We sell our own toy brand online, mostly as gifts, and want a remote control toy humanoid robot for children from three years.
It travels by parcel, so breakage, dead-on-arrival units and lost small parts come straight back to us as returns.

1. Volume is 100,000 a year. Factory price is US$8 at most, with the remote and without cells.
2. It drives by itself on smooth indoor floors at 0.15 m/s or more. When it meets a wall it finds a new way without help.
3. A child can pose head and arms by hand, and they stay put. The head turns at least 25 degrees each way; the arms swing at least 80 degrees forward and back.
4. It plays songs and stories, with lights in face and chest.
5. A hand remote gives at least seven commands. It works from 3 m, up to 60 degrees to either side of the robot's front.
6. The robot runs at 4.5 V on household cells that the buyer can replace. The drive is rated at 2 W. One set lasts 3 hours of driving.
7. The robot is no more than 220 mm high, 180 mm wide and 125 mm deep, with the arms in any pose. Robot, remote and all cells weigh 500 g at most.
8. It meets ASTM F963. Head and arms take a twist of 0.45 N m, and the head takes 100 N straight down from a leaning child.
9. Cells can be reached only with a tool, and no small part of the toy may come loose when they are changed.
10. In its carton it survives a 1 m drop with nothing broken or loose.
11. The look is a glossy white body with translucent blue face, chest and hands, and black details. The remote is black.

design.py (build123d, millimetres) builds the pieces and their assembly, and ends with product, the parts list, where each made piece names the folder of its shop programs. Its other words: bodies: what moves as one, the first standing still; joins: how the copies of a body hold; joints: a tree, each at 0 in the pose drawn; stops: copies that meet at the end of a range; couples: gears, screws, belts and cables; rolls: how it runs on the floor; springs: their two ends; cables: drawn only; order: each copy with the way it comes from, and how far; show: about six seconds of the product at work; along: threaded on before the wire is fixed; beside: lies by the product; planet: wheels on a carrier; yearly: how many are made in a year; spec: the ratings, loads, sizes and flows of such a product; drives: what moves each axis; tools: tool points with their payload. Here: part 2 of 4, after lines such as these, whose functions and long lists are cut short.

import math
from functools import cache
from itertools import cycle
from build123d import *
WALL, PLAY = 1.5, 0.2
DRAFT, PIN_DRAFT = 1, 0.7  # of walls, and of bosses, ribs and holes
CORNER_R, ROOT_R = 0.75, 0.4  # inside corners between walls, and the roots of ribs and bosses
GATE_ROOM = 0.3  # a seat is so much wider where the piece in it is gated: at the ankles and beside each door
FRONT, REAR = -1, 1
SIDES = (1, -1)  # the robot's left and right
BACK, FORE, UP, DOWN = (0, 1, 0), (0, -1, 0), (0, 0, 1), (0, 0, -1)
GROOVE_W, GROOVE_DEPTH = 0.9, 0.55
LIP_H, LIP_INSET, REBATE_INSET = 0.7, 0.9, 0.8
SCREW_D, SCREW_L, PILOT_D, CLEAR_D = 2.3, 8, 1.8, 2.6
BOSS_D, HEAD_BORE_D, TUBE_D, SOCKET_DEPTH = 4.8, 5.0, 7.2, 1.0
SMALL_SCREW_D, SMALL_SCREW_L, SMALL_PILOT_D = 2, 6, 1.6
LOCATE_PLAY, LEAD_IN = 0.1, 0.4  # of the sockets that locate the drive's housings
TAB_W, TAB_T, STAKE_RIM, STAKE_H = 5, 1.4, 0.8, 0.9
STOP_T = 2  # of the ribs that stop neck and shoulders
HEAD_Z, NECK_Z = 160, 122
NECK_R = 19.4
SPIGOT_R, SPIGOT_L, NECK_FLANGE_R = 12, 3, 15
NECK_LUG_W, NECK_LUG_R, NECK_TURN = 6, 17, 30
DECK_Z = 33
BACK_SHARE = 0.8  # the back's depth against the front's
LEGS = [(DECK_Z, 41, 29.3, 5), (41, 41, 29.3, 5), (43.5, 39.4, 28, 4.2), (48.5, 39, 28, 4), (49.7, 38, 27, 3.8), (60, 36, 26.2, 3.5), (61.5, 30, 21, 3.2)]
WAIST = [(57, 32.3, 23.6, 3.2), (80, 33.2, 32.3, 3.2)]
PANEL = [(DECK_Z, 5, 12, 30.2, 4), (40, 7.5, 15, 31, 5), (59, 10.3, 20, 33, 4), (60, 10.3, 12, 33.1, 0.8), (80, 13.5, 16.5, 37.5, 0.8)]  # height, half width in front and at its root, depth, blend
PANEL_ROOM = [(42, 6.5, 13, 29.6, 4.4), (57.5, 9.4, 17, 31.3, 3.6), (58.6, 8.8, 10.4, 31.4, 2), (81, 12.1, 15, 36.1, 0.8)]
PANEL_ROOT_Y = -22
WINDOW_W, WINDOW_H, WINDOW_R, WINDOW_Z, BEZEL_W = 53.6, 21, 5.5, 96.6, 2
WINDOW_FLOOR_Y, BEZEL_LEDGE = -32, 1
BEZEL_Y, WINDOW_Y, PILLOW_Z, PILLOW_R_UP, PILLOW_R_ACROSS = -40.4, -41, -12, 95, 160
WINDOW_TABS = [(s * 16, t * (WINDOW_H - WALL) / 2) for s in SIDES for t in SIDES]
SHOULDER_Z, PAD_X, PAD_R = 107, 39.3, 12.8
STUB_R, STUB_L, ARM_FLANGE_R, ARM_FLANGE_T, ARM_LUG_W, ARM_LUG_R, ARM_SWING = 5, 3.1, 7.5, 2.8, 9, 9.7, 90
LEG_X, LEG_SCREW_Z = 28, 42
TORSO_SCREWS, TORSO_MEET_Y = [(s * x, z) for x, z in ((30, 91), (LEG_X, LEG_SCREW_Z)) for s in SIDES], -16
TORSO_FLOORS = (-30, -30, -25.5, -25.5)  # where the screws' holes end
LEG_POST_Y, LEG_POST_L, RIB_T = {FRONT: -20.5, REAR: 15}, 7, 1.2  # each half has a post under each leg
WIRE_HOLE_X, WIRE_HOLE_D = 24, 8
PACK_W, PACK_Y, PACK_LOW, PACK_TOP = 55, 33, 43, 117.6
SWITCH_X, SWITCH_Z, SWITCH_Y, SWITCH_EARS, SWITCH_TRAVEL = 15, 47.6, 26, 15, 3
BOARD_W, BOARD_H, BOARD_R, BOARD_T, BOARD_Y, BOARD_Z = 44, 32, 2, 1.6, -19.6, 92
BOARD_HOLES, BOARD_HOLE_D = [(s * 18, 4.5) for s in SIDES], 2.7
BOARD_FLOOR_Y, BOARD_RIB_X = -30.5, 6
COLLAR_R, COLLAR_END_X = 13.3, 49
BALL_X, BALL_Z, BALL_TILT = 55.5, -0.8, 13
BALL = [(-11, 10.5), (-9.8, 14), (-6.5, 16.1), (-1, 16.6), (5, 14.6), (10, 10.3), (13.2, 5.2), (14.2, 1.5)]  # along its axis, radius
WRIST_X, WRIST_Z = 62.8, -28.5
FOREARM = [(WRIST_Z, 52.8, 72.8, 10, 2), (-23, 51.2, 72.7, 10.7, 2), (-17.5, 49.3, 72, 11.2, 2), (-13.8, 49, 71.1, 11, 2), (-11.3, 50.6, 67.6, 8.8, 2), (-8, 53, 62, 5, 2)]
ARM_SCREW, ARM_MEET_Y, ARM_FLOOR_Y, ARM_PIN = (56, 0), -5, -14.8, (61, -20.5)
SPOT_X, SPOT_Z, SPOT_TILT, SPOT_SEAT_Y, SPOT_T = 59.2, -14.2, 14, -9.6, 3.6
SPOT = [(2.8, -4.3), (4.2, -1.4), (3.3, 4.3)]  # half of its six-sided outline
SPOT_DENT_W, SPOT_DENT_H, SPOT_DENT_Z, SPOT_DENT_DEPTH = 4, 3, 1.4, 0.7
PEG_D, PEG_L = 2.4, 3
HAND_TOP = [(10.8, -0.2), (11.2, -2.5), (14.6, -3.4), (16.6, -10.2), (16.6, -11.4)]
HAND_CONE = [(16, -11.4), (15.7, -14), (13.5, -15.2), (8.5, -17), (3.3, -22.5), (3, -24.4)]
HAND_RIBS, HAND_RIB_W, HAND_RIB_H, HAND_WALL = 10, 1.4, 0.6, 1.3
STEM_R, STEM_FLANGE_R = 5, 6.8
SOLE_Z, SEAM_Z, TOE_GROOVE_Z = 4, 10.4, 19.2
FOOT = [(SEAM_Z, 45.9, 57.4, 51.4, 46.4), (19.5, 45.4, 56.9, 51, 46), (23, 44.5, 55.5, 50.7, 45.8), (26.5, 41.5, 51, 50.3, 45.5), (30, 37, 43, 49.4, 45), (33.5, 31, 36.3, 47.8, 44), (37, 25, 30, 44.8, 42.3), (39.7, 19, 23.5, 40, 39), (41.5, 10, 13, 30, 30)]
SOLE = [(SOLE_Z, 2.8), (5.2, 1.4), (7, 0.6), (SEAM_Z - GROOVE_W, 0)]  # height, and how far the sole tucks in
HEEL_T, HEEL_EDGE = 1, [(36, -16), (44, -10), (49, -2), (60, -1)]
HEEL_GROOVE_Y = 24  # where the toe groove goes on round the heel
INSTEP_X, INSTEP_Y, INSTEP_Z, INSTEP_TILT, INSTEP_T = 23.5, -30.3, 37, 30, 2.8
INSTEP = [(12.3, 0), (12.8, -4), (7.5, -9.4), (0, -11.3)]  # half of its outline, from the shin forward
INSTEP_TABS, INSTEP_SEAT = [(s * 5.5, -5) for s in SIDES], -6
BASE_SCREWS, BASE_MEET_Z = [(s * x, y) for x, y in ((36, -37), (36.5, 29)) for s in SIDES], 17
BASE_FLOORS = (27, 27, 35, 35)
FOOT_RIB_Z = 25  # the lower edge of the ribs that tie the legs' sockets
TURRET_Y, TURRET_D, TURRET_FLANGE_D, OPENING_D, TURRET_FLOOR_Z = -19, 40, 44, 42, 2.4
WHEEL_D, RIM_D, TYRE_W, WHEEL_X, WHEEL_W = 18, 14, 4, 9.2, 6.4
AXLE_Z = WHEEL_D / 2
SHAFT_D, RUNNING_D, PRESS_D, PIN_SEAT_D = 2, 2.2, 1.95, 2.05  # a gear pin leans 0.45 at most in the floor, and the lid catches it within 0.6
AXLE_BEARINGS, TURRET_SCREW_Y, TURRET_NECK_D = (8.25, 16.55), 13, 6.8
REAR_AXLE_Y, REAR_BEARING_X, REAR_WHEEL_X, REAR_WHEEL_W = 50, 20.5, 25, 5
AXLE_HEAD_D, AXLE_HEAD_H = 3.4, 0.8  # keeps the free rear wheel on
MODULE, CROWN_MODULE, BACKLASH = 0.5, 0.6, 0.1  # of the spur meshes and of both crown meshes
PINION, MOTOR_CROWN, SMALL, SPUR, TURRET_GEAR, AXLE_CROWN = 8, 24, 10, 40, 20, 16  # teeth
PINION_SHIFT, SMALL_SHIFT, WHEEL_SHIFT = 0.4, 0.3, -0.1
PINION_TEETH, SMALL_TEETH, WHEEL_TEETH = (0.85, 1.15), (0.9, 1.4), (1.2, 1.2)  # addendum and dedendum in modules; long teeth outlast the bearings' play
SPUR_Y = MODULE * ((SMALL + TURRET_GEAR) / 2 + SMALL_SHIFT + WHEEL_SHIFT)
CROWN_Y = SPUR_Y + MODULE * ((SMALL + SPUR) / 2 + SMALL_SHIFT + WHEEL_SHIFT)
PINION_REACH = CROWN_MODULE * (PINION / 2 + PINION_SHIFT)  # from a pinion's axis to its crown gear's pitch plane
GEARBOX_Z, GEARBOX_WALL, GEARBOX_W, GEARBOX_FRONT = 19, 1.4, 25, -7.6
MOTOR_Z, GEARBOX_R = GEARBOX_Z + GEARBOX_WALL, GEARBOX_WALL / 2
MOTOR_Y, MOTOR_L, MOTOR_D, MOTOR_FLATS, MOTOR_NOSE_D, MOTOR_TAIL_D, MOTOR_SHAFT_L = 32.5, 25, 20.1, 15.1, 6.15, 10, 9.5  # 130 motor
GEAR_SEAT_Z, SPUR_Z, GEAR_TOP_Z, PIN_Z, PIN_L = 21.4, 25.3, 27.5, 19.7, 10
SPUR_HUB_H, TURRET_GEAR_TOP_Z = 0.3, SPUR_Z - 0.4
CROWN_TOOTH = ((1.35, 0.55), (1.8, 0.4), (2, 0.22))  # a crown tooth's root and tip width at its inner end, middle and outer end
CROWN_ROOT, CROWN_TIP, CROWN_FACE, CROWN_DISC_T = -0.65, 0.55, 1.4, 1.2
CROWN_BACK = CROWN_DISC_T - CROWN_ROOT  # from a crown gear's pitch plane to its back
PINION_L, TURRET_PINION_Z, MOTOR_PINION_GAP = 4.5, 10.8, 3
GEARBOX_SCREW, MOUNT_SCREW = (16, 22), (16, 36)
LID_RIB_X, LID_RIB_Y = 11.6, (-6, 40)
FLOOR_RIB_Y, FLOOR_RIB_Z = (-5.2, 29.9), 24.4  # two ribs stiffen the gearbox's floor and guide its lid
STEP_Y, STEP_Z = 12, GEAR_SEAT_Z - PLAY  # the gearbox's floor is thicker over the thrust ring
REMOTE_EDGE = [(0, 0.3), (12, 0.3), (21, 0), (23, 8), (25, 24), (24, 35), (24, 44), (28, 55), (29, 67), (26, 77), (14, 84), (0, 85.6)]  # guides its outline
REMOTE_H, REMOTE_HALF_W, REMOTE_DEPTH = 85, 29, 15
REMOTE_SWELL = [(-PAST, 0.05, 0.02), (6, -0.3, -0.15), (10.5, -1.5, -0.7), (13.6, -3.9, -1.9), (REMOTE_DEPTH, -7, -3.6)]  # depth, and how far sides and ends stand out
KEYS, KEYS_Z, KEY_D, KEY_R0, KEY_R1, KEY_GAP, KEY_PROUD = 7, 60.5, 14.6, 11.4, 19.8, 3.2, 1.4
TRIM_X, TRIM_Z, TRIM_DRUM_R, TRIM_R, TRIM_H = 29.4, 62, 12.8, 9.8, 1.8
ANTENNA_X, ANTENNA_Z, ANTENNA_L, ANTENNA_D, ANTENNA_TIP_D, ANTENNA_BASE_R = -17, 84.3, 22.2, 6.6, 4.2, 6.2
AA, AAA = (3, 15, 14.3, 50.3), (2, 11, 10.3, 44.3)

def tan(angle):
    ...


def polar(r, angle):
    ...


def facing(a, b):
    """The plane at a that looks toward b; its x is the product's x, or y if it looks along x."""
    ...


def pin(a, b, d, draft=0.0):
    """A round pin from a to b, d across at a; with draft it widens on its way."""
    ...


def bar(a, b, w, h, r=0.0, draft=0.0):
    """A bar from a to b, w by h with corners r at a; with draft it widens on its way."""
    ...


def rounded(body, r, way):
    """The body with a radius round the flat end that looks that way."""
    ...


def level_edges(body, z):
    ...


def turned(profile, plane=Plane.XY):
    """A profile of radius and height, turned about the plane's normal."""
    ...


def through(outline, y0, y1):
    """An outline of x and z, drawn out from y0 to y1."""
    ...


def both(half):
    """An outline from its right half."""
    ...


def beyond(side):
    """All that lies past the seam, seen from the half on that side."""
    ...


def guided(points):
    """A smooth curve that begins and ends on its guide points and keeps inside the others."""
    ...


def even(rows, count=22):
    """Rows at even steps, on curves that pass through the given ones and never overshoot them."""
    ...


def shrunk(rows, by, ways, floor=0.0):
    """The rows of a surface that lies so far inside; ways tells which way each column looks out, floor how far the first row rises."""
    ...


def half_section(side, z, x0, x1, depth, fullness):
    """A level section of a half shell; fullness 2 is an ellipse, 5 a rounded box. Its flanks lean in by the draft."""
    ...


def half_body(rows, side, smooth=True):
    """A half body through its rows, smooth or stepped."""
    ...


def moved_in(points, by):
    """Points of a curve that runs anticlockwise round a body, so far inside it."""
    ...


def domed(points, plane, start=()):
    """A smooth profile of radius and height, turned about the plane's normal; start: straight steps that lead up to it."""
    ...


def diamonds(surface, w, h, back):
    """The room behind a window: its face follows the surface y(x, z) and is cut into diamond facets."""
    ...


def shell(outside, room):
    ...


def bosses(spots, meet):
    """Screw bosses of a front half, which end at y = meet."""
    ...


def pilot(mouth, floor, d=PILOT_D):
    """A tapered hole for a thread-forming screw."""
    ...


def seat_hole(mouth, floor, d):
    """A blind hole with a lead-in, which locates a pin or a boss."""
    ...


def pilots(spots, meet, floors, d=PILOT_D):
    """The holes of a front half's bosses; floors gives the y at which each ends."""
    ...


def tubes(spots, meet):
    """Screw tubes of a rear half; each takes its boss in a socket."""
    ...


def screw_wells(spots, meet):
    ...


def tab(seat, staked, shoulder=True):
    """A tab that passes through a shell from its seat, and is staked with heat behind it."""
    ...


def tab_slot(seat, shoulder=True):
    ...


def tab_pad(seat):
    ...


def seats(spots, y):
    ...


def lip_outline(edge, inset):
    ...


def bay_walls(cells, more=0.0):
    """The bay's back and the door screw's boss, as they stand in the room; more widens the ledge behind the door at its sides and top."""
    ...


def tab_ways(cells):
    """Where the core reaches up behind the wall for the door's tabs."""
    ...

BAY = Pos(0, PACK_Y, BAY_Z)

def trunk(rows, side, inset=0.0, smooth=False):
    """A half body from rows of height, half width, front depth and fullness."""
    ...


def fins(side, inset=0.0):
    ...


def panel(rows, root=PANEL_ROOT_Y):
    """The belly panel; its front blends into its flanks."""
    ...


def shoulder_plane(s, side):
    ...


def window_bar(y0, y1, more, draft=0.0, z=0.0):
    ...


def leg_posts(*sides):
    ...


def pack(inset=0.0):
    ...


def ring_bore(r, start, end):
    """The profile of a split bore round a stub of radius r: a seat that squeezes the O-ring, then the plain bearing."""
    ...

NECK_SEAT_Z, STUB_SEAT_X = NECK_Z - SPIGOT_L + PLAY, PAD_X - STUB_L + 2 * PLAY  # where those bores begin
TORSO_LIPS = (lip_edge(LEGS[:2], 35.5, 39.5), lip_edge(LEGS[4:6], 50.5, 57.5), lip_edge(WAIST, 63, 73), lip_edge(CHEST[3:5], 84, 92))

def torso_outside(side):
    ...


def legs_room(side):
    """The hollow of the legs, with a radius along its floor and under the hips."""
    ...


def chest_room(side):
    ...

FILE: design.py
@cache
def torso_room(side):
    upright = Plane(origin=(0, 0, 0), x_dir=(0, -side, 0), z_dir=(0, 0, 1))
    neck_low, stub_end = NECK_SEAT_Z, STUB_SEAT_X
    with BuildPart() as room:
        add(beyond(side))
        if side == FRONT:
            add([through(lip_outline(edge, LIP_INSET), -1, LIP_H) for edge in TORSO_LIPS], mode=Mode.SUBTRACT)
        else:
            add([through(lip_outline([(edge[0][0], edge[0][1] - PLAY), *edge[1:-1], (edge[-1][0], edge[-1][1] + PLAY)], REBATE_INSET), -1, LIP_H + PLAY) for edge in TORSO_LIPS])
        add(legs_room(side))
        add(trunk(WAIST, side, WALL))
        add(chest_room(side))
        add(fins(side, WALL))
        add(turned([(0, 112), (NECK_R - WALL, 112), (NECK_R - WALL, neck_low - 0.2), *ring_bore(SPIGOT_R, neck_low, NECK_Z + 1)], upright))
        for s in SIDES:
            add(turned([(0, 27), (PAD_R - WALL, 27), (PAD_R - WALL, stub_end - 0.2), *ring_bore(STUB_R, stub_end, PAD_X + 1)], shoulder_plane(s, side)))
            stop = SHOULDER_Z - (ARM_LUG_W + STOP_T) / 2 - 0.02
            add(bar((s * stub_end, side * (ARM_FLANGE_R - 0.9), stop), (s * stub_end, side * 36, stop), 2 * ARM_FLANGE_T + 0.6, STOP_T, 0, PIN_DRAFT), mode=Mode.SUBTRACT)
        rib_z = (DECK_Z + LEG_SCREW_Z) / 2  # over each leg post a rib ties the floor to the wall and to the screw's boss or tube
        add([bar((x, y - side * BOSS_D / 2, rib_z), (x, side * 35, rib_z), RIB_T, LEG_SCREW_Z - DECK_Z, 0, PIN_DRAFT) for x, y in leg_posts(side)], mode=Mode.SUBTRACT)
        add(pin((WIRE_HOLE_X, 0, DECK_Z - 0.5), (WIRE_HOLE_X, 0, DECK_Z + 3), WIRE_HOLE_D))
        if side == FRONT:
            add(panel(PANEL_ROOM, PANEL_ROOT_Y + 1))
            turn = math.radians(NECK_TURN)
            stop = NECK_LUG_R * math.sin(turn) + NECK_LUG_W / 2 * math.cos(turn) + STOP_T / 2
            add([bar((s * stop, -11.5, neck_low + 1), (s * stop, -32, neck_low + 1), STOP_T, 6.4, 0, PIN_DRAFT) for s in SIDES], mode=Mode.SUBTRACT)
            posts = [(x, BOARD_Z + z) for x, z in BOARD_HOLES]
            add(bosses(TORSO_SCREWS, TORSO_MEET_Y) + bosses(posts, BOARD_Y), mode=Mode.SUBTRACT)
            prop_z = BOARD_Z - BOARD_H / 2 + RIB_T  # two ribs back the board where the plugs are pushed in
            add([bar((s * BOARD_RIB_X, BOARD_Y, prop_z), (s * BOARD_RIB_X, -40, prop_z), 3, RIB_T, 0, PIN_DRAFT) for s in SIDES], mode=Mode.SUBTRACT)
            add(pilots(TORSO_SCREWS, TORSO_MEET_Y, TORSO_FLOORS) + pilots(posts, BOARD_Y, [BOARD_FLOOR_Y]))
        else:
            add(rounded(pack(WALL), CORNER_R, BACK))
            add(BAY * bay_walls(AA, WALL), mode=Mode.SUBTRACT)
            fillet(room.edges(Select.NEW), ROOT_R)
            add([BAY * way for way in tab_ways(AA)])
            add(tubes(TORSO_SCREWS, TORSO_MEET_Y), mode=Mode.SUBTRACT)
            add(bar((SWITCH_X, PACK_Y - 4.3, SWITCH_Z), (SWITCH_X, PACK_Y, SWITCH_Z), 13, 10, 2, DRAFT), mode=Mode.SUBTRACT)
            ears = [SWITCH_X + s * SWITCH_EARS / 2 for s in SIDES]
            add([pin((x, SWITCH_Y, SWITCH_Z), (x, PACK_Y, SWITCH_Z), 4.2, DRAFT) for x in ears], mode=Mode.SUBTRACT)
            add([pilot((x, SWITCH_Y - 0.5, SWITCH_Z), (x, PACK_Y - 0.9, SWITCH_Z), SMALL_PILOT_D) for x in ears])
    return room.part


def make_torso_front():
    return shell(torso_outside(FRONT), torso_room(FRONT))


def make_torso_rear():
    return shell(torso_outside(REAR), torso_room(REAR))


def pillow_y(x, z, front):
    """The gently curved front of the chest window, about the window's middle."""
    r = PILLOW_R_ACROSS - PILLOW_R_UP + math.sqrt(PILLOW_R_UP ** 2 - (z - PILLOW_Z) ** 2)
    return front + PILLOW_R_ACROSS - math.sqrt(r * r - x * x)


def pillow(front):
    axis = Axis((0, front + PILLOW_R_ACROSS, 0), (0, 0, 1))
    with BuildPart() as body:
        with BuildSketch(Plane.YZ):
            with BuildLine():
                arc = ThreePointArc(*((pillow_y(0, z, front), z) for z in (-16, 0, 16)))
                Polyline(arc @ 1, (-10, 16), (-10, -16), arc @ 0)
            make_face()
        revolve(axis=axis, revolution_arc=30)
    return body.part.rotate(axis, -15)


def make_bezel():
    with BuildPart() as piece:
        add(rounded(window_bar(WINDOW_FLOOR_Y, -45, BEZEL_W, -PIN_DRAFT), CORNER_R, BACK))
        add(pillow(BEZEL_Y), mode=Mode.INTERSECT)
        add(window_bar(WINDOW_FLOOR_Y - BEZEL_LEDGE, -45, 0.1, PIN_DRAFT), mode=Mode.SUBTRACT)
        add(window_bar(WINDOW_FLOOR_Y + 1, -45, -WALL), mode=Mode.SUBTRACT)
        add([bar((x, WINDOW_FLOOR_Y + 1, z - math.copysign(0.5, z)), (x, WINDOW_FLOOR_Y - 2, z - math.copysign(0.5, z)), TAB_W + 0.6, WALL + 1.1) for x, z in WINDOW_TABS], mode=Mode.SUBTRACT)
    return piece.part


def window_outside():
    with BuildPart() as body:
        add(window_bar(WINDOW_FLOOR_Y + 6, -45, 7 * tan(PIN_DRAFT), -PIN_DRAFT))
        add(pillow(WINDOW_Y), mode=Mode.INTERSECT)
    return body.part


def window_hollow(rim):
    """The window's hollow without its facets, which run out in the radius round it."""
    with BuildPart() as room:
        add(window_bar(rim + 1, -45, 0.1 - WALL, -PIN_DRAFT))
        add(pillow(WINDOW_Y + WALL - 0.1), mode=Mode.INTERSECT)
        fillet(room.edges(Select.NEW), WALL)
    return room.part


def window_room(staked):
    rim = WINDOW_FLOOR_Y - BEZEL_LEDGE
    with BuildPart() as room:
        add(diamonds(lambda x, z: pillow_y(x, z, WINDOW_Y + WALL), WINDOW_W, WINDOW_H, -25))
        add(window_hollow(rim), mode=Mode.INTERSECT)
        add(bar((0, rim, 0), (0, 40, 0), 160, 160))
        add([tab(seat, staked, shoulder=False) - bar((0, rim - 0.5, 0), (0, -45, 0), 80, 40) for seat in seats(WINDOW_TABS, WINDOW_FLOOR_Y)], mode=Mode.SUBTRACT)
    return room.part


def window_stock():
    """The window's outside, with stock behind it for the tabs."""
    return window_outside() + window_bar(WINDOW_FLOOR_Y + 1, WINDOW_FLOOR_Y + 5, 2)


def make_chest_window(staked=True):
    return shell(window_stock(), window_room(staked))


# ---- Arms and hands

def ball(side, inset=0.0):
    out, down = polar(1, BALL_TILT)
    plane = Plane((BALL_X, 0, BALL_Z), x_dir=(0, -side, 0), z_dir=(out, 0, -down))
    points = moved_in([(r, t) for t, r in BALL], inset)
    return domed(points, plane, ((points[0][0] - 4, points[0][1] - 0.3),))


def under_wrist(side, rise):
    """All that lies under the wrist's end face, which leans by the draft."""
    z = WRIST_Z + rise - 5
    return bar((WRIST_X, -side * 3, z), (WRIST_X, side * 15, z), 40, 10, 0, PIN_DRAFT)


def spot_plane(y):
    return Plane((SPOT_X, y, SPOT_Z), x_dir=(polar(1, SPOT_TILT)[0], 0, polar(1, SPOT_TILT)[1]), z_dir=(0, -1, 0))


def spot_body(more, z0, z1, draft):
    """An elbow spot's outline, so much larger at z0, drawn out to z1; with draft it widens on its way."""
    with BuildPart() as solid:
        for z in (z0, z1):
            with BuildSketch(Plane.XY.offset(z)) as outline:
                Polygon(*both(SPOT), align=None)
                fillet(outline.vertices(), 1.2)
                offset(amount=more + (z - z0) * tan(draft))
        loft(ruled=True)
    return solid.part


@cache
def arm_outside(side):
    axis = Plane(origin=(0, 0, 0), x_dir=(0, -side, 0), z_dir=(1, 0, 0))
    root, flange = PAD_X + 0.1, PAD_X - STUB_L + PLAY
    with BuildPart() as body:
        add(turned([(0, flange - ARM_FLANGE_T), (ARM_FLANGE_R, flange - ARM_FLANGE_T + 0.15), (ARM_FLANGE_R, flange - 0.05), (STUB_R, flange), (STUB_R, root), (COLLAR_R - 0.6, root + 0.25), (COLLAR_R, root + 1.2), (COLLAR_R - 0.4, COLLAR_END_X), (0, COLLAR_END_X)], axis))
        x, z = flange - ARM_FLANGE_T / 2 + 0.05, (STUB_R + ARM_LUG_R) / 2
        add(bar((x, -side, z), (x, side * ARM_LUG_W / 2, z), ARM_FLANGE_T - 0.25, ARM_LUG_R - STUB_R, 0, -PIN_DRAFT))
        add(ball(side))
        add(half_body(FOREARM, side) - under_wrist(side, 0))
        if side == FRONT:
            add(spot_plane(SPOT_SEAT_Y) * spot_body(PLAY / 2, 0, 9, DRAFT), mode=Mode.SUBTRACT)
            add(spot_plane(SPOT_SEAT_Y) * pin((0, 0, 1), (0, 0, -PEG_L - 1), PEG_D + 0.06), mode=Mode.SUBTRACT)
        else:
            add(pin((ARM_PIN[0], -4, ARM_PIN[1]), (ARM_PIN[0], 0, ARM_PIN[1]), BOSS_D))
            add(screw_wells([ARM_SCREW], ARM_MEET_Y), mode=Mode.SUBTRACT)
    return body.part


@cache
def arm_room(side):
    axis = Plane(origin=(0, 0, 0), x_dir=(0, -side, 0), z_dir=(1, 0, 0))
    x, z = ARM_PIN
    with BuildPart() as room:
        add(beyond(side))
        add(turned([(0, PAD_X - STUB_L - 4), (STUB_R - WALL, PAD_X - STUB_L - 4), (STUB_R - WALL, PAD_X + 1.6), (COLLAR_R - 1.7, PAD_X + 1.9), (COLLAR_R - 1.9, COLLAR_END_X + 1), (0, COLLAR_END_X + 1)], axis))
        add(ball(side, WALL))
        add(half_body(shrunk(FOREARM, WALL, (-1, 1, 1, 0), WALL - 0.5), side) - under_wrist(side, WALL))
        add(pin((WRIST_X, 0, WRIST_Z - 1), (WRIST_X, 0, WRIST_Z + 3), 2 * STEM_R + 0.3))
        if side == FRONT:
            add(spot_plane(SPOT_SEAT_Y) * spot_body(1.3, -WALL, 9, DRAFT), mode=Mode.SUBTRACT)
            add(spot_plane(SPOT_SEAT_Y) * pin((0, 0, -PEG_L), (0, 0, 0), PEG_D + 2.2, DRAFT), mode=Mode.SUBTRACT)
            add(bosses([ARM_SCREW], ARM_MEET_Y) + [pin((x, -0.1, z), (x, -14, z), 4.2, PIN_DRAFT)], mode=Mode.SUBTRACT)
            add(pilots([ARM_SCREW], ARM_MEET_Y, [ARM_FLOOR_Y]) + pilots([ARM_PIN], 0, [-9], 2.1))
        else:
            add(tubes([ARM_SCREW], ARM_MEET_Y), mode=Mode.SUBTRACT)
            add(pin((x, 0.1, z), (x, 14, z), 3, PIN_DRAFT) + pin((x, -2.5, z), (x, 0.1, z), 1.8, 2), mode=Mode.SUBTRACT)
    return room.part


@cache
def make_left_arm_front():
    return shell(arm_outside(FRONT), arm_room(FRONT))


@cache
def make_left_arm_rear():
    return shell(arm_outside(REAR), arm_room(REAR))


def other_side(left):
    with BuildPart() as piece:
        add(left)
        mirror(about=Plane.YZ, mode=Mode.REPLACE)
    return piece.part


def make_right_arm_front():
    return other_side(make_left_arm_front())


def make_right_arm_rear():
    return other_side(make_left_arm_rear())


def make_elbow_spot():
    with BuildPart() as piece:
        add(spot_body(0, 0, SPOT_T, -3))
        fillet(piece.edges().group_by(Axis.Z)[-1], 0.7)
        add(bar((0, SPOT_DENT_Z, SPOT_T), (0, SPOT_DENT_Z, SPOT_T - SPOT_DENT_DEPTH), SPOT_DENT_W, SPOT_DENT_H, 0.8, -15), mode=Mode.SUBTRACT)
        with BuildSketch():
            Circle(PEG_D / 2)
        extrude(amount=-PEG_L)
        chamfer(piece.edges().group_by(Axis.Z)[0], 0.3)
    return piece.part


def make_hand_top():
    neck, shoulder, brim, belly, rim = HAND_TOP
    t = HAND_WALL
    stem = [(STEM_R - t, WALL + 1.5), (STEM_FLANGE_R, WALL + 1.5), (STEM_FLANGE_R, WALL + 0.2), (STEM_R, WALL + 0.15), (STEM_R, neck[1])]
    inside = [(rim[0] - t - 0.2, rim[1]), (belly[0] - t - 0.3, belly[1]), (brim[0] - 1.1, brim[1] - 1.1), (shoulder[0] - 1.1, shoulder[1] - 1.1), (neck[0] - 1.1, neck[1] - t), (STEM_R - t + 0.1, neck[1] - t)]
    with BuildPart() as piece:
        add(turned([*stem, *HAND_TOP[:-1], (rim[0] + 0.05, rim[1]), *inside]))
        circles = lambda *corners: [edge for r, z in corners for edge in level_edges(piece, z) if edge.geom_type == GeomType.CIRCLE and abs(edge.radius - r) < 0.01]
        fillet(circles(inside[2], inside[4]), t / 2)
        fillet(circles(*stem[-2:]), ROOT_R)
        with BuildPart(mode=Mode.PRIVATE) as rib:
            with BuildSketch(Plane.XZ):
                Polygon((brim[0] - 0.6, brim[1]), (brim[0] - 0.3, brim[1] - 1), (belly[0] - 0.5, rim[1]), (belly[0] + HAND_RIB_H, rim[1]), (belly[0] + HAND_RIB_H - 0.05, belly[1]), (brim[0] + HAND_RIB_H - 0.1, brim[1] - 0.1), align=None)
            extrude(amount=HAND_RIB_W / 2, both=True)
        with PolarLocations(0, HAND_RIBS):
            add(rib.part)
    return piece.part


def make_hand_cone():
    rim, ring, under, waist, neck, tip = HAND_CONE
    t, spigot = HAND_WALL, HAND_TOP[-1][0] - HAND_WALL - 0.25
    with BuildPart() as piece:
        with BuildSketch(Plane.XZ):
            with BuildLine():
                Polyline((tip[0] - t, tip[1]), (neck[0] - t + 0.1, neck[1] + 0.6), (waist[0] - 0.7, waist[1] + 1.15), (under[0] - 0.5, under[1] + 1.2), (spigot - 1.2, ring[1] + 0.8), (spigot - 1.1, rim[1] + 1), (spigot - 0.15, rim[1] + 1), (spigot, rim[1]), *HAND_CONE)
                CenterArc((0, tip[1]), tip[0], 0, -90)
                CenterArc((0, tip[1]), tip[0] - t, 0, -90)
                Line((0, tip[1] - tip[0]), (0, tip[1] - tip[0] + t))
            make_face()
        revolve(axis=Axis.Z)
    return piece.part


# ---- Feet

def foot_plan(z, cleft, toe, side, heel):
    """A level section through both feet."""
    bulge = toe - cleft
    right = [(0, -cleft), (2.5, -cleft - 0.5 * bulge), (0.2 * side, -toe + 0.06 * bulge), (0.46 * side, -toe - 0.06 * bulge), (0.74 * side, -0.96 * toe), (0.95 * side, -0.76 * toe), (0.995 * side, -0.4 * toe),
             (1.004 * side, 0), (0.985 * side, 0.4 * heel), (0.92 * side, 0.8 * heel), (0.68 * side, heel), (0.35 * side, 1.01 * heel), (0.1 * side, heel), (0, 0.975 * heel)]
    return Wire([guided([(x, y, z) for x, y in right]), guided([(-x, y, z) for x, y in right[::-1]])])


def feet(inset=0.0):
    rows = even(shrunk(FOOT, inset, (1, 1, 1, 1), -1 if inset > 0 else 0))
    return Solid.make_loft([foot_plan(z, cleft - max(inset, 0), *rest) for z, cleft, *rest in rows])


def with_heel(body, inset=0.0):
    """A body of the feet whose heel stands out by a step."""
    return (body(inset) - heel_zone(inset)) + (body(inset - HEEL_T) & heel_zone(inset))


def heel_zone(back=0.0):
    edge = [(x, y + back) for x, y in HEEL_EDGE]
    return Solid.extrude(Face(Wire.make_polygon([(x, y, -5) for x, y in both([*edge, (edge[-1][0], 70)])])), (0, 0, 60))


def leg_pocket(more, floor, r):
    """The well that the legs stand in, and its bay for the belly panel; both have a radius r round their floor."""
    sections = []
    for z in (floor, DECK_Z + 12):
        out = more + (z - DECK_Z) * tan(DRAFT)
        _, w, depth, n = LEGS[0]
        halves = [half_section(side, z, -w - GATE_ROOM - out, w + GATE_ROOM + out, depth * share + out, n).edges().sort_by(SortBy.LENGTH)[-1] for side, share in ((FRONT, 1), (REAR, BACK_SHARE))]
        points = [halves[0].position_at(k / 24) for k in range(1, 24)] + [halves[1].position_at(k / 24) for k in range(23, 0, -1)]
        sections.append(Wire([Edge.make_spline(points, periodic=True)]))
    _, w, _, depth, _ = PANEL[1]
    belly = bar((0, -26, floor), (0, -26, DECK_Z + 12), 2 * (w + 2 + more), 2 * (depth - 26 + more), 1 + more, DRAFT)
    return [rounded(body, r, DOWN) for body in (Solid.make_loft(sections, ruled=True), belly)]


def instep_outline(more=0.0):
    shin, cheek, flank, tip = [(x + more * (x > 0), y + more * (1 if y == 0 else -1 if y < -8 else 0)) for x, y in INSTEP]
    points = [shin, cheek, flank, (tip[0] + 3, tip[1]), (-tip[0] - 3, tip[1]), *((-x, y) for x, y in (flank, cheek, shin))]
    return Face(Wire([guided(points), Edge.make_line(points[-1], points[0])]))


def instep_column(more=0.0):
    """An instep's outline as an upright column, about the middle of its edge at the shin."""
    return Solid.extrude(Pos(0, 0, -16) * instep_outline(more), (0, 0, 24))


def over_slope(rise=0.0):
    """All that lies over an instep's sloping seat."""
    return Pos(0, 0, rise) * Rot(INSTEP_TILT, 0, 0) * bar((0, 0, 0), (0, 0, 60), 140, 160)


def instep_seats():
    return [facing((x, y, INSTEP_SEAT), (x, y, INSTEP_SEAT - 1)) for x, y in INSTEP_TABS]


INSTEPS = [Pos(s * INSTEP_X, INSTEP_Y, INSTEP_Z) for s in SIDES]


def foot_groove(y, length, out=0.0):
    """The groove round the feet, over that length about y, in a face that stands so far out."""
    floor = Face(foot_plan(TOE_GROOVE_Z - 1, *(size + out - GROOVE_DEPTH for size in FOOT[1][1:])))
    return bar((0, y, TOE_GROOVE_Z - GROOVE_W / 2), (0, y, TOE_GROOVE_Z + GROOVE_W / 2), 130, length) - Solid.extrude(floor, (0, 0, 2))


def foot_rib(a, b):
    """An upright rib under the foot cover, between two points of the plan."""
    way = Vector(*b) - Vector(*a)
    return Pos((Vector(*a) + Vector(*b)) / 2) * Rot(0, 0, math.degrees(math.atan2(way.Y, way.X))) * bar((0, 0, FOOT_RIB_Z), (0, 0, 45), way.length, RIB_T, 0, PIN_DRAFT)


def leg_socket(post, boss):
    """The socket of a leg's post and a base screw's boss; ribs tie the socket to that boss and to the side wall."""
    x, y = post
    with BuildPart() as socket:
        add([pin((x, y, DECK_Z - LEG_POST_L - WALL), (x, y, DECK_Z), BOSS_D + 2.8, DRAFT), pin((*boss, BASE_MEET_Z), (*boss, 45), BOSS_D, PIN_DRAFT)])
        add([foot_rib(post, (2 * x, y)), foot_rib(post, boss)])
    return socket.part


@cache
def foot_cover_outside():
    with BuildPart() as body:
        add(with_heel(feet))
        add([foot_groove(-20, 100) - heel_zone(-0.3), foot_groove(HEEL_GROOVE_Y + 20, 40, HEEL_T)], mode=Mode.SUBTRACT)
        add([place * (instep_column(0.1) - over_slope()) for place in INSTEPS])
        add([place * (instep_column(0.25) & over_slope()) for place in INSTEPS], mode=Mode.SUBTRACT)
        add([place * tab_slot(seat) for place in INSTEPS for seat in instep_seats()], mode=Mode.SUBTRACT)
        add(leg_pocket(PLAY + 0.1, DECK_Z, CORNER_R), mode=Mode.SUBTRACT)
        for x, y in leg_posts(FRONT, REAR):
            add(pin((x, y, DECK_Z - LEG_POST_L), (x, y, DECK_Z + 1), BOSS_D + 0.3, DRAFT) + pin((x, y, DECK_Z - LEG_POST_L - 3), (x, y, DECK_Z - 1), CLEAR_D), mode=Mode.SUBTRACT)
        add(pin((WIRE_HOLE_X, 0, DECK_Z - 3), (WIRE_HOLE_X, 0, DECK_Z + 1), WIRE_HOLE_D), mode=Mode.SUBTRACT)
    return body.part


@cache
def foot_cover_room():
    with BuildPart() as room:
        add(with_heel(feet, WALL))
        well, belly = leg_pocket(PLAY + WALL, DECK_Z - WALL, WALL)
        add(well, mode=Mode.SUBTRACT)
        fillet(room.edges(Select.NEW), CORNER_R)
        add(belly, mode=Mode.SUBTRACT)
        add([leg_socket(post, boss) for post, boss in zip(leg_posts(FRONT, REAR), BASE_SCREWS)], mode=Mode.SUBTRACT)
        fillet(room.edges(Select.NEW), ROOT_R)
        add([place * (instep_column(WALL) & over_slope(-1.7)) for place in INSTEPS], mode=Mode.SUBTRACT)
        add([place * tab_pad(seat) for place in INSTEPS for seat in instep_seats()], mode=Mode.SUBTRACT)
        add([pilot((x, y, BASE_MEET_Z - 0.5), (x, y, floor)) for (x, y), floor in zip(BASE_SCREWS, BASE_FLOORS)])
    return room.part


def make_foot_cover():
    return shell(foot_cover_outside(), foot_cover_room())


def make_instep(staked=True):
    slope = Plane((0, 0, 0), x_dir=(1, 0, 0), z_dir=(0, -polar(1, INSTEP_TILT)[1], polar(1, INSTEP_TILT)[0]))
    reach, middle = INSTEP[1][0] + 1, slope.from_local_coords((0, INSTEP[-1][1] / 2.6, 0))
    with BuildPart() as piece:
        add(instep_column())
        add(over_slope(), mode=Mode.INTERSECT)
        add(domed([(reach + 4, -0.5), (reach, 1), (reach / 2, INSTEP_T - 0.45), (0.5, INSTEP_T)], Plane(middle, x_dir=slope.y_dir, z_dir=slope.z_dir)), mode=Mode.INTERSECT)
        add([tab(seat, staked) - over_slope(0.5) for seat in instep_seats()])
    return piece.part


def sole(inset=0.0):
    """The sole's body; with an inset of a wall, the room in it."""
    rows = [(z, *(size - tuck - inset for size in FOOT[0][1:])) for z, tuck in SOLE]
    if inset > 0:
        rows = [(SOLE_Z + WALL, *(size - 0.2 for size in rows[1][1:])), (SEAM_Z + 1, *rows[-1][1:])]
        return Solid.make_loft([foot_plan(z, cleft - inset, *rest) for z, cleft, *rest in rows], ruled=True)
    return Solid.make_loft([foot_plan(*row) for row in even(rows, 7)])


def sole_land(inset=0.0):
    return Solid.extrude(Face(foot_plan(SOLE[-1][0] - 0.5, *(size - GROOVE_DEPTH - inset for size in FOOT[0][1:]))), (0, 0, GROOVE_W + 0.5))


def sole_room():
    """The hollow of the base plate, round the turret's ring."""
    floor = SOLE_Z + WALL
    with BuildPart() as room:
        add(with_heel(sole, WALL))
        add(pin((0, TURRET_Y, AXLE_Z - 0.4), (0, TURRET_Y, floor - 0.5), OPENING_D + 2.6, DRAFT), mode=Mode.SUBTRACT)  # the turret's flange runs on this ring's greased land when the tyres' pull tips it
        fillet(level_edges(room, floor), CORNER_R)
    return room.part

def make_base_plate():
    floor, axle_y = SOLE_Z + WALL, TURRET_Y + REAR_AXLE_Y
    mounts = [(s * MOUNT_SCREW[0], TURRET_Y + MOUNT_SCREW[1]) for s in SIDES]
    with BuildPart() as piece:
        add(with_heel(sole))
        add(with_heel(sole_land))
        add(sole_room(), mode=Mode.SUBTRACT)
        add([*(pin((x, y, BASE_MEET_Z + SOCKET_DEPTH), (x, y, floor - 0.5), TUBE_D, DRAFT) for x, y in BASE_SCREWS),
             *(pin((x, y, GEARBOX_Z), (x, y, floor - 0.5), BOSS_D, PIN_DRAFT) for x, y in mounts),
             *(bar((s * REAR_BEARING_X, axle_y, AXLE_Z), (s * REAR_BEARING_X, axle_y, floor - 0.5), 1.8, 7, 0, DRAFT) for s in SIDES)])
        fillet(piece.edges(Select.NEW), ROOT_R)
        add(pin((0, TURRET_Y, AXLE_Z), (0, TURRET_Y, SOLE_Z - 1), OPENING_D, DRAFT), mode=Mode.SUBTRACT)
        add([pilot((x, y, GEARBOX_Z), (x, y, floor + 3)) for x, y in mounts], mode=Mode.SUBTRACT)
        for x, y in BASE_SCREWS:
            add(pin((x, y, BASE_MEET_Z), (x, y, BASE_MEET_Z + 2), BOSS_D + PLAY), mode=Mode.SUBTRACT)
            add(pin((x, y, BASE_MEET_Z - WALL), (x, y, 0), HEAD_BORE_D, DRAFT), mode=Mode.SUBTRACT)
            add(pin((x, y, 0), (x, y, BASE_MEET_Z + 1), CLEAR_D), mode=Mode.SUBTRACT)
        for s in SIDES:
            x = s * (REAR_WHEEL_X + REAR_WHEEL_W / 2)
            add(bar((x, axle_y, 0), (x, axle_y, floor + 0.5), REAR_WHEEL_W + 1.4, WHEEL_D + 0.2, 0.6), mode=Mode.SUBTRACT)
        add(pin((-REAR_WHEEL_X, axle_y, AXLE_Z), (REAR_WHEEL_X, axle_y, AXLE_Z), RUNNING_D), mode=Mode.SUBTRACT)
    return piece.part


# ---- Drive: motor, four meshes and the bump-and-go turret

def teeth_outline(module, teeth, shift, addendum, dedendum):
    """Involute teeth at 20 degrees, the first along x."""
    pressure = math.radians(20)
    pitch = module * teeth / 2
    base, tip, root = pitch * math.cos(pressure), pitch + module * (addendum + shift), pitch - module * (dedendum - shift)
    involute = lambda angle: math.tan(angle) - angle
    at_base = (module * (math.pi / 4 + shift * math.tan(pressure)) - BACKLASH / 4) / pitch + involute(pressure)
    half = lambda r: math.degrees(at_base - involute(math.acos(min(base / r, 1))))
    low, step, edges = max(base, root), 360 / teeth, []
    for k in range(teeth):
        at = lambda r, way, turn=0: polar(r, (k + turn) * step + way * half(r))
        for way in SIDES:
            edges.append(Edge.make_three_point_arc(at(low, way), at((low + tip) / 2, way), at(tip, way)))
            if root < low:
                edges.append(Edge.make_line(at(root, way), at(low, way)))
        edges += [Edge.make_line(at(tip, -1), at(tip, 1)), Edge.make_line(at(root, 1), at(root, -1, 1))]
    return Face(Wire(edges))


def toothed(teeth, shift, heights, z0, z1, module=MODULE):
    return Solid.extrude(Pos(0, 0, z0) * teeth_outline(module, teeth, shift, *heights), (0, 0, z1 - z0))


def crown_radius(teeth):
    """Of a crown gear's disc."""
    return CROWN_MODULE * teeth / 2 + CROWN_FACE + 0.15


def crown_wheel(teeth):
    """A disc with face teeth that point down; its pitch plane is z = 0."""
    with BuildPart() as tooth:
        for k, (root, tip) in enumerate(CROWN_TOOTH):
            with BuildSketch(Plane.YZ.offset((CROWN_MODULE * teeth + k * CROWN_FACE) / 2)):
                Polygon((-root / 2, -CROWN_ROOT), (-tip / 2, -CROWN_TIP), (tip / 2, -CROWN_TIP), (root / 2, -CROWN_ROOT), align=None)
        loft(ruled=True)
    with BuildPart() as wheel:
        add(pin((0, 0, -CROWN_ROOT), (0, 0, CROWN_BACK), 2 * crown_radius(teeth)))
        with PolarLocations(0, teeth):
            add(tooth.part)
    return wheel.part


BORE_LEAD_IN = 0.3


def bore(d, z0, z1):
    """A bore with a lead-in at both ends."""
    return turned([(0, z0), (d / 2 + 0.25, z0), (d / 2, z0 + BORE_LEAD_IN), (d / 2, z1 - BORE_LEAD_IN), (d / 2 + 0.25, z1), (0, z1)])


def make_pinion():
    with BuildPart() as piece:
        add(toothed(PINION, PINION_SHIFT, PINION_TEETH, 0, PINION_L, CROWN_MODULE))
        add(bore(PRESS_D, 0, PINION_L), mode=Mode.SUBTRACT)
    return piece.part


def make_crown_gear():
    pitch_z, low = MOTOR_Z + PINION_REACH - GEAR_SEAT_Z, 0.05
    with BuildPart() as piece:
        with Locations((0, 0, pitch_z)):
            add(crown_wheel(MOTOR_CROWN))
        add(pin((0, 0, low), (0, 0, pitch_z + 1), 4.2))
        add(toothed(SMALL, SMALL_SHIFT, SMALL_TEETH, pitch_z + 1, GEAR_TOP_Z - GEAR_SEAT_Z))
        add(bore(RUNNING_D - 0.05, low, GEAR_TOP_Z - GEAR_SEAT_Z), mode=Mode.SUBTRACT)
    return piece.part


def make_spur_gear():
    step, top, low = SPUR_Z - GEAR_SEAT_Z, GEAR_TOP_Z - GEAR_SEAT_Z, 0.05
    with BuildPart() as piece:
        add(toothed(SMALL, SMALL_SHIFT, SMALL_TEETH, low, step))
        add(toothed(SPUR, WHEEL_SHIFT, WHEEL_TEETH, step, top - SPUR_HUB_H))
        add(pin((0, 0, step), (0, 0, top), 4.2))
        add(bore(RUNNING_D - 0.05, low, top), mode=Mode.SUBTRACT)
    return piece.part


def make_turret_gear():
    top = TURRET_GEAR_TOP_Z - GEAR_SEAT_Z
    with BuildPart() as piece:
        add(toothed(TURRET_GEAR, WHEEL_SHIFT, WHEEL_TEETH, 0.4, top))
        add(pin((0, 0, 0.05), (0, 0, 1), 4.6))
        add(bore(PRESS_D, 0.05, top), mode=Mode.SUBTRACT)
    return piece.part


AXLE_CROWN_L = AXLE_BEARINGS[0] - WALL / 2 - 0.1 - PINION_REACH


def make_axle_crown():
    with BuildPart() as piece:
        add(crown_wheel(AXLE_CROWN))
        add(pin((0, 0, AXLE_CROWN_L), (0, 0, 1), 4.4, DRAFT))
        add(bore(PRESS_D, -CROWN_ROOT, AXLE_CROWN_L), mode=Mode.SUBTRACT)
    return piece.part


TURRET_SHAFT_L = TURRET_GEAR_TOP_Z - TURRET_PINION_Z
DRIVE_AXLE_L = 2 * AXLE_BEARINGS[1] + WALL
REAR_AXLE_L = 2 * (REAR_WHEEL_X + REAR_WHEEL_W) + PLAY  # under its head


def shaft(length):
    # The knurls under pressed gears and wheels are drawn plain
    with BuildPart() as piece:
        Cylinder(SHAFT_D / 2, length, align=(Align.CENTER, Align.CENTER, Align.MIN))
        chamfer(piece.edges().filter_by(GeomType.CIRCLE), 0.2)
    return piece.part


def make_turret_shaft():
    return shaft(TURRET_SHAFT_L)


def make_drive_axle():
    return shaft(DRIVE_AXLE_L)


def make_rear_axle():
    with BuildPart() as piece:
        add(shaft(REAR_AXLE_L + AXLE_HEAD_H))
        add(pin((0, 0, REAR_AXLE_L), (0, 0, REAR_AXLE_L + AXLE_HEAD_H), AXLE_HEAD_D))
    return piece.part


def make_fast_wheel():
    """A dished rim with a flange for the tyre to stop on. Both are fast on the drive axle: the turret runs straight and the body
    trails it, until a wall makes one tyre slip and the shaft's torque swings the turret round."""
    r, flange = RIM_D / 2, 1.2
    with BuildPart() as piece:
        add(turned([(0, 0), (2.4, 0), (2.6, 0.3), (r + 0.8, 0.3), (r + 0.8, 0.3 + flange), (r, 0.3 + flange), (r - 0.05, WHEEL_W - 0.7), (r - 0.35, WHEEL_W - 0.3), (r - 1.2, WHEEL_W - 0.3), (r - 1.3, 1.6), (2.4, 1.6), (2.3, WHEEL_W), (0, WHEEL_W)]))
        add(bore(PRESS_D, 0, WHEEL_W), mode=Mode.SUBTRACT)
    return piece.part


def make_tyre():
    with BuildPart() as piece:
        with BuildSketch():
            Circle(WHEEL_D / 2)
            Circle(RIM_D / 2 - 0.2, mode=Mode.SUBTRACT)  # stretched over the rim
        extrude(amount=TYRE_W)
        fillet(piece.edges().filter_by(GeomType.CIRCLE).sort_by(SortBy.RADIUS)[-2:], 0.6)
    return piece.part


REAR_HUB_L = REAR_WHEEL_X - REAR_BEARING_X - 1.2


def rear_wheel(bore_d):
    r = WHEEL_D / 2
    with BuildPart() as piece:
        add(turned([(0, -REAR_HUB_L), (2.2, -REAR_HUB_L), (2.35, 0), (r - 0.6, 0), (r - 0.08, 0.6), (r, REAR_WHEEL_W - 0.3), (r, REAR_WHEEL_W), (r - 1.3, REAR_WHEEL_W), (r - 1.4, 1.4), (2.35, 1.4), (2.25, REAR_WHEEL_W), (0, REAR_WHEEL_W)]))
        add(bore(bore_d, -REAR_HUB_L, REAR_WHEEL_W), mode=Mode.SUBTRACT)
    return piece.part


def make_fast_rear_wheel():
    return rear_wheel(PRESS_D)


def make_free_rear_wheel():
    """It turns on the axle, so that the robot can take a bend."""
    return rear_wheel(RUNNING_D)


def axle_seats():
    return pin((-DRIVE_AXLE_L / 2 - 0.3, 0, AXLE_Z), (DRIVE_AXLE_L / 2 + 0.3, 0, AXLE_Z), RUNNING_D)


SLOT_X, SLOT_W, GUARD_Z = sum(AXLE_BEARINGS) / 2, AXLE_BEARINGS[1] - AXLE_BEARINGS[0] - WALL, 14  # of the wheels' slots, and the top of the wall round each


def wheel_slots(length):
    return [bar((s * SLOT_X, 0, 0), (s * SLOT_X, 0, GUARD_Z), SLOT_W, length) for s in SIDES]


TURRET_WALL, TURRET_FLANGE_T, TURRET_ROOF, TROUGH_WALL = 1.3, 1.8, 2, 1
TURRET_SEAT_Z = AXLE_Z - SOCKET_DEPTH - WALL


def crown_trough(wall=0.0):
    """The hollow in the dish's floor that the axle crown dips into; with a wall, the blister round it."""
    x0, x1 = PINION_REACH - CROWN_TIP - 0.5 - wall, PINION_REACH + CROWN_BACK + 0.4 + wall
    return pin((x0, 0, AXLE_Z), (x1, 0, AXLE_Z), 2 * (crown_radius(AXLE_CROWN) + 0.3 + wall)) & bar((0, 0, 0), (0, 0, TURRET_FLOOR_Z + TURRET_WALL + (-0.1 if wall else 0.1)), 30, 30)


def make_turret_dish():
    r, floor = TURRET_D / 2, TURRET_FLOOR_Z + TURRET_WALL
    with BuildPart() as piece:
        add(turned([(0, TURRET_FLOOR_Z), (r - 1.2, TURRET_FLOOR_Z), (r - 0.1, TURRET_FLOOR_Z + 1.1), (r, AXLE_Z), (r - TURRET_WALL, AXLE_Z), (r - TURRET_WALL - 0.1, floor + 0.4), (r - TURRET_WALL - 0.5, floor), (0, floor)]))
        add(crown_trough(TROUGH_WALL))
        add(crown_trough(), mode=Mode.SUBTRACT)
        for s in SIDES:
            add(bar((s * AXLE_BEARINGS[0], 0, AXLE_Z), (s * AXLE_BEARINGS[0], 0, floor), WALL - 0.1, 12, 0, PIN_DRAFT))
            add(bar((s * (AXLE_BEARINGS[1] + 0.85), 0, AXLE_Z), (s * (AXLE_BEARINGS[1] + 0.85), 0, floor), 3.1, 4.2, 0, PIN_DRAFT))
            y = s * TURRET_SCREW_Y
            add(pin((0, y, AXLE_Z), (0, y, floor), TUBE_D, DRAFT))
            add(pin((0, y, AXLE_Z - SOCKET_DEPTH), (0, y, AXLE_Z), BOSS_D + PLAY), mode=Mode.SUBTRACT)
            add(pin((0, y, TURRET_SEAT_Z), (0, y, 0), HEAD_BORE_D, DRAFT), mode=Mode.SUBTRACT)
            add(pin((0, y, 0), (0, y, AXLE_Z), CLEAR_D), mode=Mode.SUBTRACT)
        add([*wheel_slots(WHEEL_D - 2.4), axle_seats()], mode=Mode.SUBTRACT)
    return piece.part


TURRET_HOUSE = (2 * AXLE_BEARINGS[0] + WALL - 0.25, 16, GEARBOX_Z - 0.4)  # width, length and top of the housing over the gears


def make_turret_top():
    w, length, top = TURRET_HOUSE
    slot_l = WHEEL_D + 0.8
    with BuildPart() as piece:
        add(pin((0, 0, AXLE_Z), (0, 0, AXLE_Z + TURRET_FLANGE_T), TURRET_FLANGE_D))
        add([bar((s * SLOT_X, 0, GUARD_Z), (s * SLOT_X, 0, AXLE_Z), SLOT_W + 2 * TURRET_WALL, slot_l + 2 * TURRET_WALL, 1.2, PIN_DRAFT) for s in SIDES])  # they tie the axle's outer bearings to the housing
        add(bar((0, 0, top), (0, 0, AXLE_Z), w, length, 1.5, PIN_DRAFT))
        add(bar((0, 0, top - TURRET_ROOF), (0, 0, AXLE_Z), w - 2 * WALL + 0.1, length - 2 * TURRET_WALL, 0.4, PIN_DRAFT), mode=Mode.SUBTRACT)
        add(pin((0, 0, TURRET_PINION_Z + PINION_L + PLAY), (0, 0, top), 4.8, DRAFT))
        add(turned([(0, top), (TURRET_NECK_D / 2, top), (TURRET_NECK_D / 2, GEAR_SEAT_Z - 0.4), (TURRET_NECK_D / 2 - 0.4, GEAR_SEAT_Z), (0, GEAR_SEAT_Z)]))
        add(turned([(4.6, top), (6.4, top), (6.2, GEARBOX_Z), (4.8, GEARBOX_Z)]))  # the greased thrust ring carries the robot
        for s in SIDES:
            add(bar((s * (AXLE_BEARINGS[1] + 0.85), 0, AXLE_Z + 2.4), (s * (AXLE_BEARINGS[1] + 0.85), 0, AXLE_Z), 3.1, 4.6, 0, PIN_DRAFT))
            y = s * TURRET_SCREW_Y
            add(pin((0, y, AXLE_Z - SOCKET_DEPTH), (0, y, AXLE_Z), BOSS_D))
            add(pin((0, y, TURRET_SEAT_Z + SCREW_L + 0.5), (0, y, AXLE_Z), BOSS_D, DRAFT))
            add(pin((0, y, 0), (0, y, top), PILOT_D), mode=Mode.SUBTRACT)
        add([*wheel_slots(slot_l), axle_seats(), bore(RUNNING_D - 0.05, TURRET_PINION_Z + PINION_L + PLAY, GEAR_SEAT_Z)], mode=Mode.SUBTRACT)
    return piece.part


MOTOR_PLAY, MOTOR_SEAT_PLAY = 0.15, 0.05  # along its can, and round its nose and tail
GEARBOX_REAR = MOTOR_Y + MOTOR_L + MOTOR_PLAY + GEARBOX_WALL
LID_Z = MOTOR_Z + MOTOR_FLATS / 2 + 0.1 + GEARBOX_WALL
TROUGH_Y, TROUGH_D = MOTOR_Y - MOTOR_SHAFT_L - 0.5, 7  # round the motor's pinion
EAR_EDGE_X = REAR_BEARING_X + 2
BULKHEAD_Y = MOTOR_Y - MOTOR_PLAY - 0.1 - GEARBOX_WALL / 2


def motor_seats():
    return [pin((0, TROUGH_Y, MOTOR_Z), (0, MOTOR_Y + 1, MOTOR_Z), MOTOR_NOSE_D + MOTOR_SEAT_PLAY), pin((0, GEARBOX_REAR - 3, MOTOR_Z), (0, GEARBOX_REAR + 1, MOTOR_Z), MOTOR_TAIL_D + MOTOR_SEAT_PLAY)]


def motor_well(inset):
    """The well that the motor's can lies in."""
    y, low = MOTOR_Y + MOTOR_L / 2, MOTOR_Z - MOTOR_FLATS / 2 - 0.1 - inset
    well = bar((0, y, low), (0, y, MOTOR_Z), MOTOR_D + 0.2 + 2 * inset, MOTOR_L + MOTOR_PLAY + 2 * inset, GEARBOX_R + 0.1 + inset, PIN_DRAFT)
    return rounded(well, GEARBOX_R + inset, DOWN)


def gearbox_belly():
    """What hangs under the gearbox's floor: the motor's well, the pinion's trough and the rear axle's bearings."""
    with BuildPart() as belly:
        add(motor_well(GEARBOX_WALL))
        add(pin((0, TROUGH_Y - GEARBOX_WALL, MOTOR_Z), (0, MOTOR_Y, MOTOR_Z), TROUGH_D + 2 * GEARBOX_WALL) - bar((0, 25, MOTOR_Z), (0, 25, 40), 20, 30))
        add([bar((s * REAR_BEARING_X, REAR_AXLE_Y, AXLE_Z), (s * REAR_BEARING_X, REAR_AXLE_Y, MOTOR_Z), 1.8, 7, 0, PIN_DRAFT) for s in SIDES])
        add(bar((0, REAR_AXLE_Y, AXLE_Z + 3.5), (0, REAR_AXLE_Y, MOTOR_Z), 2 * REAR_BEARING_X, 1.2, 0, PIN_DRAFT))  # braces the axle's bearings against the motor's well
    return belly.part


def make_gearbox_floor():
    with BuildPart() as piece:
        add(bar((0, MOTOR_Y, GEARBOX_Z), (0, MOTOR_Y, MOTOR_Z), 60, 100))
        add(gearbox_belly())
        fillet(piece.edges(Select.NEW).group_by(Axis.Z)[0], GEARBOX_R)
        with BuildSketch():
            with Locations((0, (GEARBOX_FRONT + GEARBOX_REAR) / 2)):
                RectangleRounded(GEARBOX_W + 0.4, GEARBOX_REAR - GEARBOX_FRONT + 0.4, 2)
            with Locations((0, (GEARBOX_SCREW[1] + REAR_AXLE_Y) / 2 + 0.5)):
                RectangleRounded(2 * EAR_EDGE_X, REAR_AXLE_Y - GEARBOX_SCREW[1] + 9, 3)
        extrude(amount=MOTOR_Z, mode=Mode.INTERSECT)
        y = (GEARBOX_FRONT - PLAY + STEP_Y) / 2
        add(bar((0, y, MOTOR_Z), (0, y, STEP_Z), GEARBOX_W + 2 * PLAY, STEP_Y - GEARBOX_FRONT + PLAY, 2))
        add([pin((0, y, MOTOR_Z), (0, y, GEAR_SEAT_Z), 4) for y in (SPUR_Y, CROWN_Y)])
        x, (front, rear) = (GEARBOX_W - RIB_T) / 2 - GEARBOX_WALL - ROOT_R, FLOOR_RIB_Y
        add([bar((s * x, (front + rear) / 2, FLOOR_RIB_Z), (s * x, (front + rear) / 2, MOTOR_Z - 0.5), RIB_T, rear - front, 0, PIN_DRAFT) for s in SIDES])
        fillet(piece.edges(Select.NEW), ROOT_R)
        add([motor_well(0), *motor_seats(), pin((-REAR_WHEEL_X, REAR_AXLE_Y, AXLE_Z), (REAR_WHEEL_X, REAR_AXLE_Y, AXLE_Z), RUNNING_D)], mode=Mode.SUBTRACT)
        add(pin((0, TROUGH_Y, MOTOR_Z), (0, MOTOR_Y - MOTOR_PINION_GAP + 0.5, MOTOR_Z), TROUGH_D), mode=Mode.SUBTRACT)
        add(bore(TURRET_NECK_D + PLAY, GEARBOX_Z, STEP_Z), mode=Mode.SUBTRACT)
        add([seat_hole((0, y, GEAR_SEAT_Z), (0, y, PIN_Z), PIN_SEAT_D) for y in (SPUR_Y, CROWN_Y)], mode=Mode.SUBTRACT)
        low = GEARBOX_Z - SOCKET_DEPTH
        for (x, y), mouth, floor in ((GEARBOX_SCREW, MOTOR_Z, MOTOR_Z - SOCKET_DEPTH), (MOUNT_SCREW, low, GEARBOX_Z)):  # sockets locate the lid's bosses from above and the base plate's from below
            for s in SIDES:
                add(pin((s * x, y, low), (s * x, y, GEARBOX_Z), TUBE_D))
                add([seat_hole((s * x, y, mouth), (s * x, y, floor), BOSS_D + LOCATE_PLAY), pin((s * x, y, low), (s * x, y, MOTOR_Z), CLEAR_D)], mode=Mode.SUBTRACT)
    return piece.part


def lid_box(inset):
    y = (GEARBOX_FRONT + GEARBOX_REAR) / 2
    return bar((0, y, LID_Z - inset), (0, y, MOTOR_Z), GEARBOX_W - 2 * inset, GEARBOX_REAR - GEARBOX_FRONT - 2 * inset, GEARBOX_R + 0.1 + GEARBOX_WALL - inset, PIN_DRAFT)


def lid_room():
    """A chamber for the gears and one for the motor, with a bulkhead between them."""
    ceiling = LID_Z - GEARBOX_WALL
    with BuildPart() as room:
        add(lid_box(GEARBOX_WALL))
        add(bar((0, BULKHEAD_Y, MOTOR_Z), (0, BULKHEAD_Y, ceiling), GEARBOX_W, GEARBOX_WALL, 0, PIN_DRAFT), mode=Mode.SUBTRACT)
        fillet([*room.edges(Select.NEW), *level_edges(room, ceiling)], GEARBOX_R)
    return room.part


def lid_step():
    """Where the lid's rim stands on the thicker floor."""
    return bar((0, STEP_Y + PLAY - 20, GEARBOX_Z), (0, STEP_Y + PLAY - 20, STEP_Z), 40, 40)


TERMINAL_X, TERMINAL_Y = 4, MOTOR_L - 2


def make_gearbox_lid():
    ceiling = LID_Z - GEARBOX_WALL
    with BuildPart() as piece:
        add(lid_box(0))
        add([lid_room(), lid_step()], mode=Mode.SUBTRACT)
        mesh_y = CROWN_Y + CROWN_MODULE * MOTOR_CROWN / 2  # a rib over the mesh keeps the crown gear down on the motor's pinion
        y = (mesh_y + BULKHEAD_Y) / 2
        add(bar((0, y, MOTOR_Z + PINION_REACH + CROWN_BACK + LOCATE_PLAY), (0, y, ceiling), GEARBOX_WALL, BULKHEAD_Y - mesh_y, 0, PIN_DRAFT))
        for y in (SPUR_Y, CROWN_Y):
            add(pin((0, y, GEAR_TOP_Z + PLAY), (0, y, PIN_Z + PIN_L + 1.3), 4.4))
            add(seat_hole((0, y, GEAR_TOP_Z + PLAY), (0, y, PIN_Z + PIN_L + 0.3), PIN_SEAT_D), mode=Mode.SUBTRACT)
        for s in SIDES:
            x, y = s * GEARBOX_SCREW[0], GEARBOX_SCREW[1]
            add(pin((x, y, ceiling), (x, y, MOTOR_Z), BOSS_D, PIN_DRAFT))
            add(pin((x, y, MOTOR_Z), (x, y, MOTOR_Z - SOCKET_DEPTH), BOSS_D))
            add(bar((x - s * 2.6, y, ceiling), (x - s * 2.6, y, MOTOR_Z), 2.6, 3.2, 0, PIN_DRAFT))
            add(pilot((x, y, MOTOR_Z - SOCKET_DEPTH), (x, y, ceiling)), mode=Mode.SUBTRACT)
            x, (front, rear) = s * LID_RIB_X, LID_RIB_Y  # a push on the robot goes from the foot cover's deck through this rib to the wheels
            add(bar((x, (front + rear) / 2, DECK_Z - WALL - 0.1), (x, (front + rear) / 2, LID_Z - 0.5), 1.3, rear - front, 0, PIN_DRAFT))
        add([*motor_seats(), bar((0, MOTOR_Y + TERMINAL_Y - 0.5, ceiling - 1), (0, MOTOR_Y + TERMINAL_Y - 0.5, LID_Z + 1), 2 * TERMINAL_X + 4, 3.6, 0.8)], mode=Mode.SUBTRACT)
    return piece.part


# ---- Remote

@cache
def remote_body(side, inset=0.0):
    sections = []
    for depth, wide, tall in even(shrunk(REMOTE_SWELL, inset, (1, 1)), 12):
        right = [(x + wide * x / REMOTE_HALF_W - inset * (1 - x / REMOTE_HALF_W) * min(x / 21, 1), side * depth, z + tall * (2 * z / REMOTE_H - 1)) for x, z in REMOTE_EDGE]
        sections.append(Wire([guided(right), guided([(-x, y, z) for x, y, z in right[::-1]])]))
    return Solid.make_loft(sections)


def trim_plane(s):
    return Plane((s * TRIM_X, 0, TRIM_Z), x_dir=(0, 1, 0), z_dir=(s, 0, 0))


ANTENNA_PLANE = Plane((ANTENNA_X, 0, ANTENNA_Z), x_dir=(0, 1, 0), z_dir=(0, 0, 1))
KEY_ANGLES = [360 * k / KEYS for k in range(KEYS)]
KEY_R = (KEY_R0 + KEY_R1) / 2
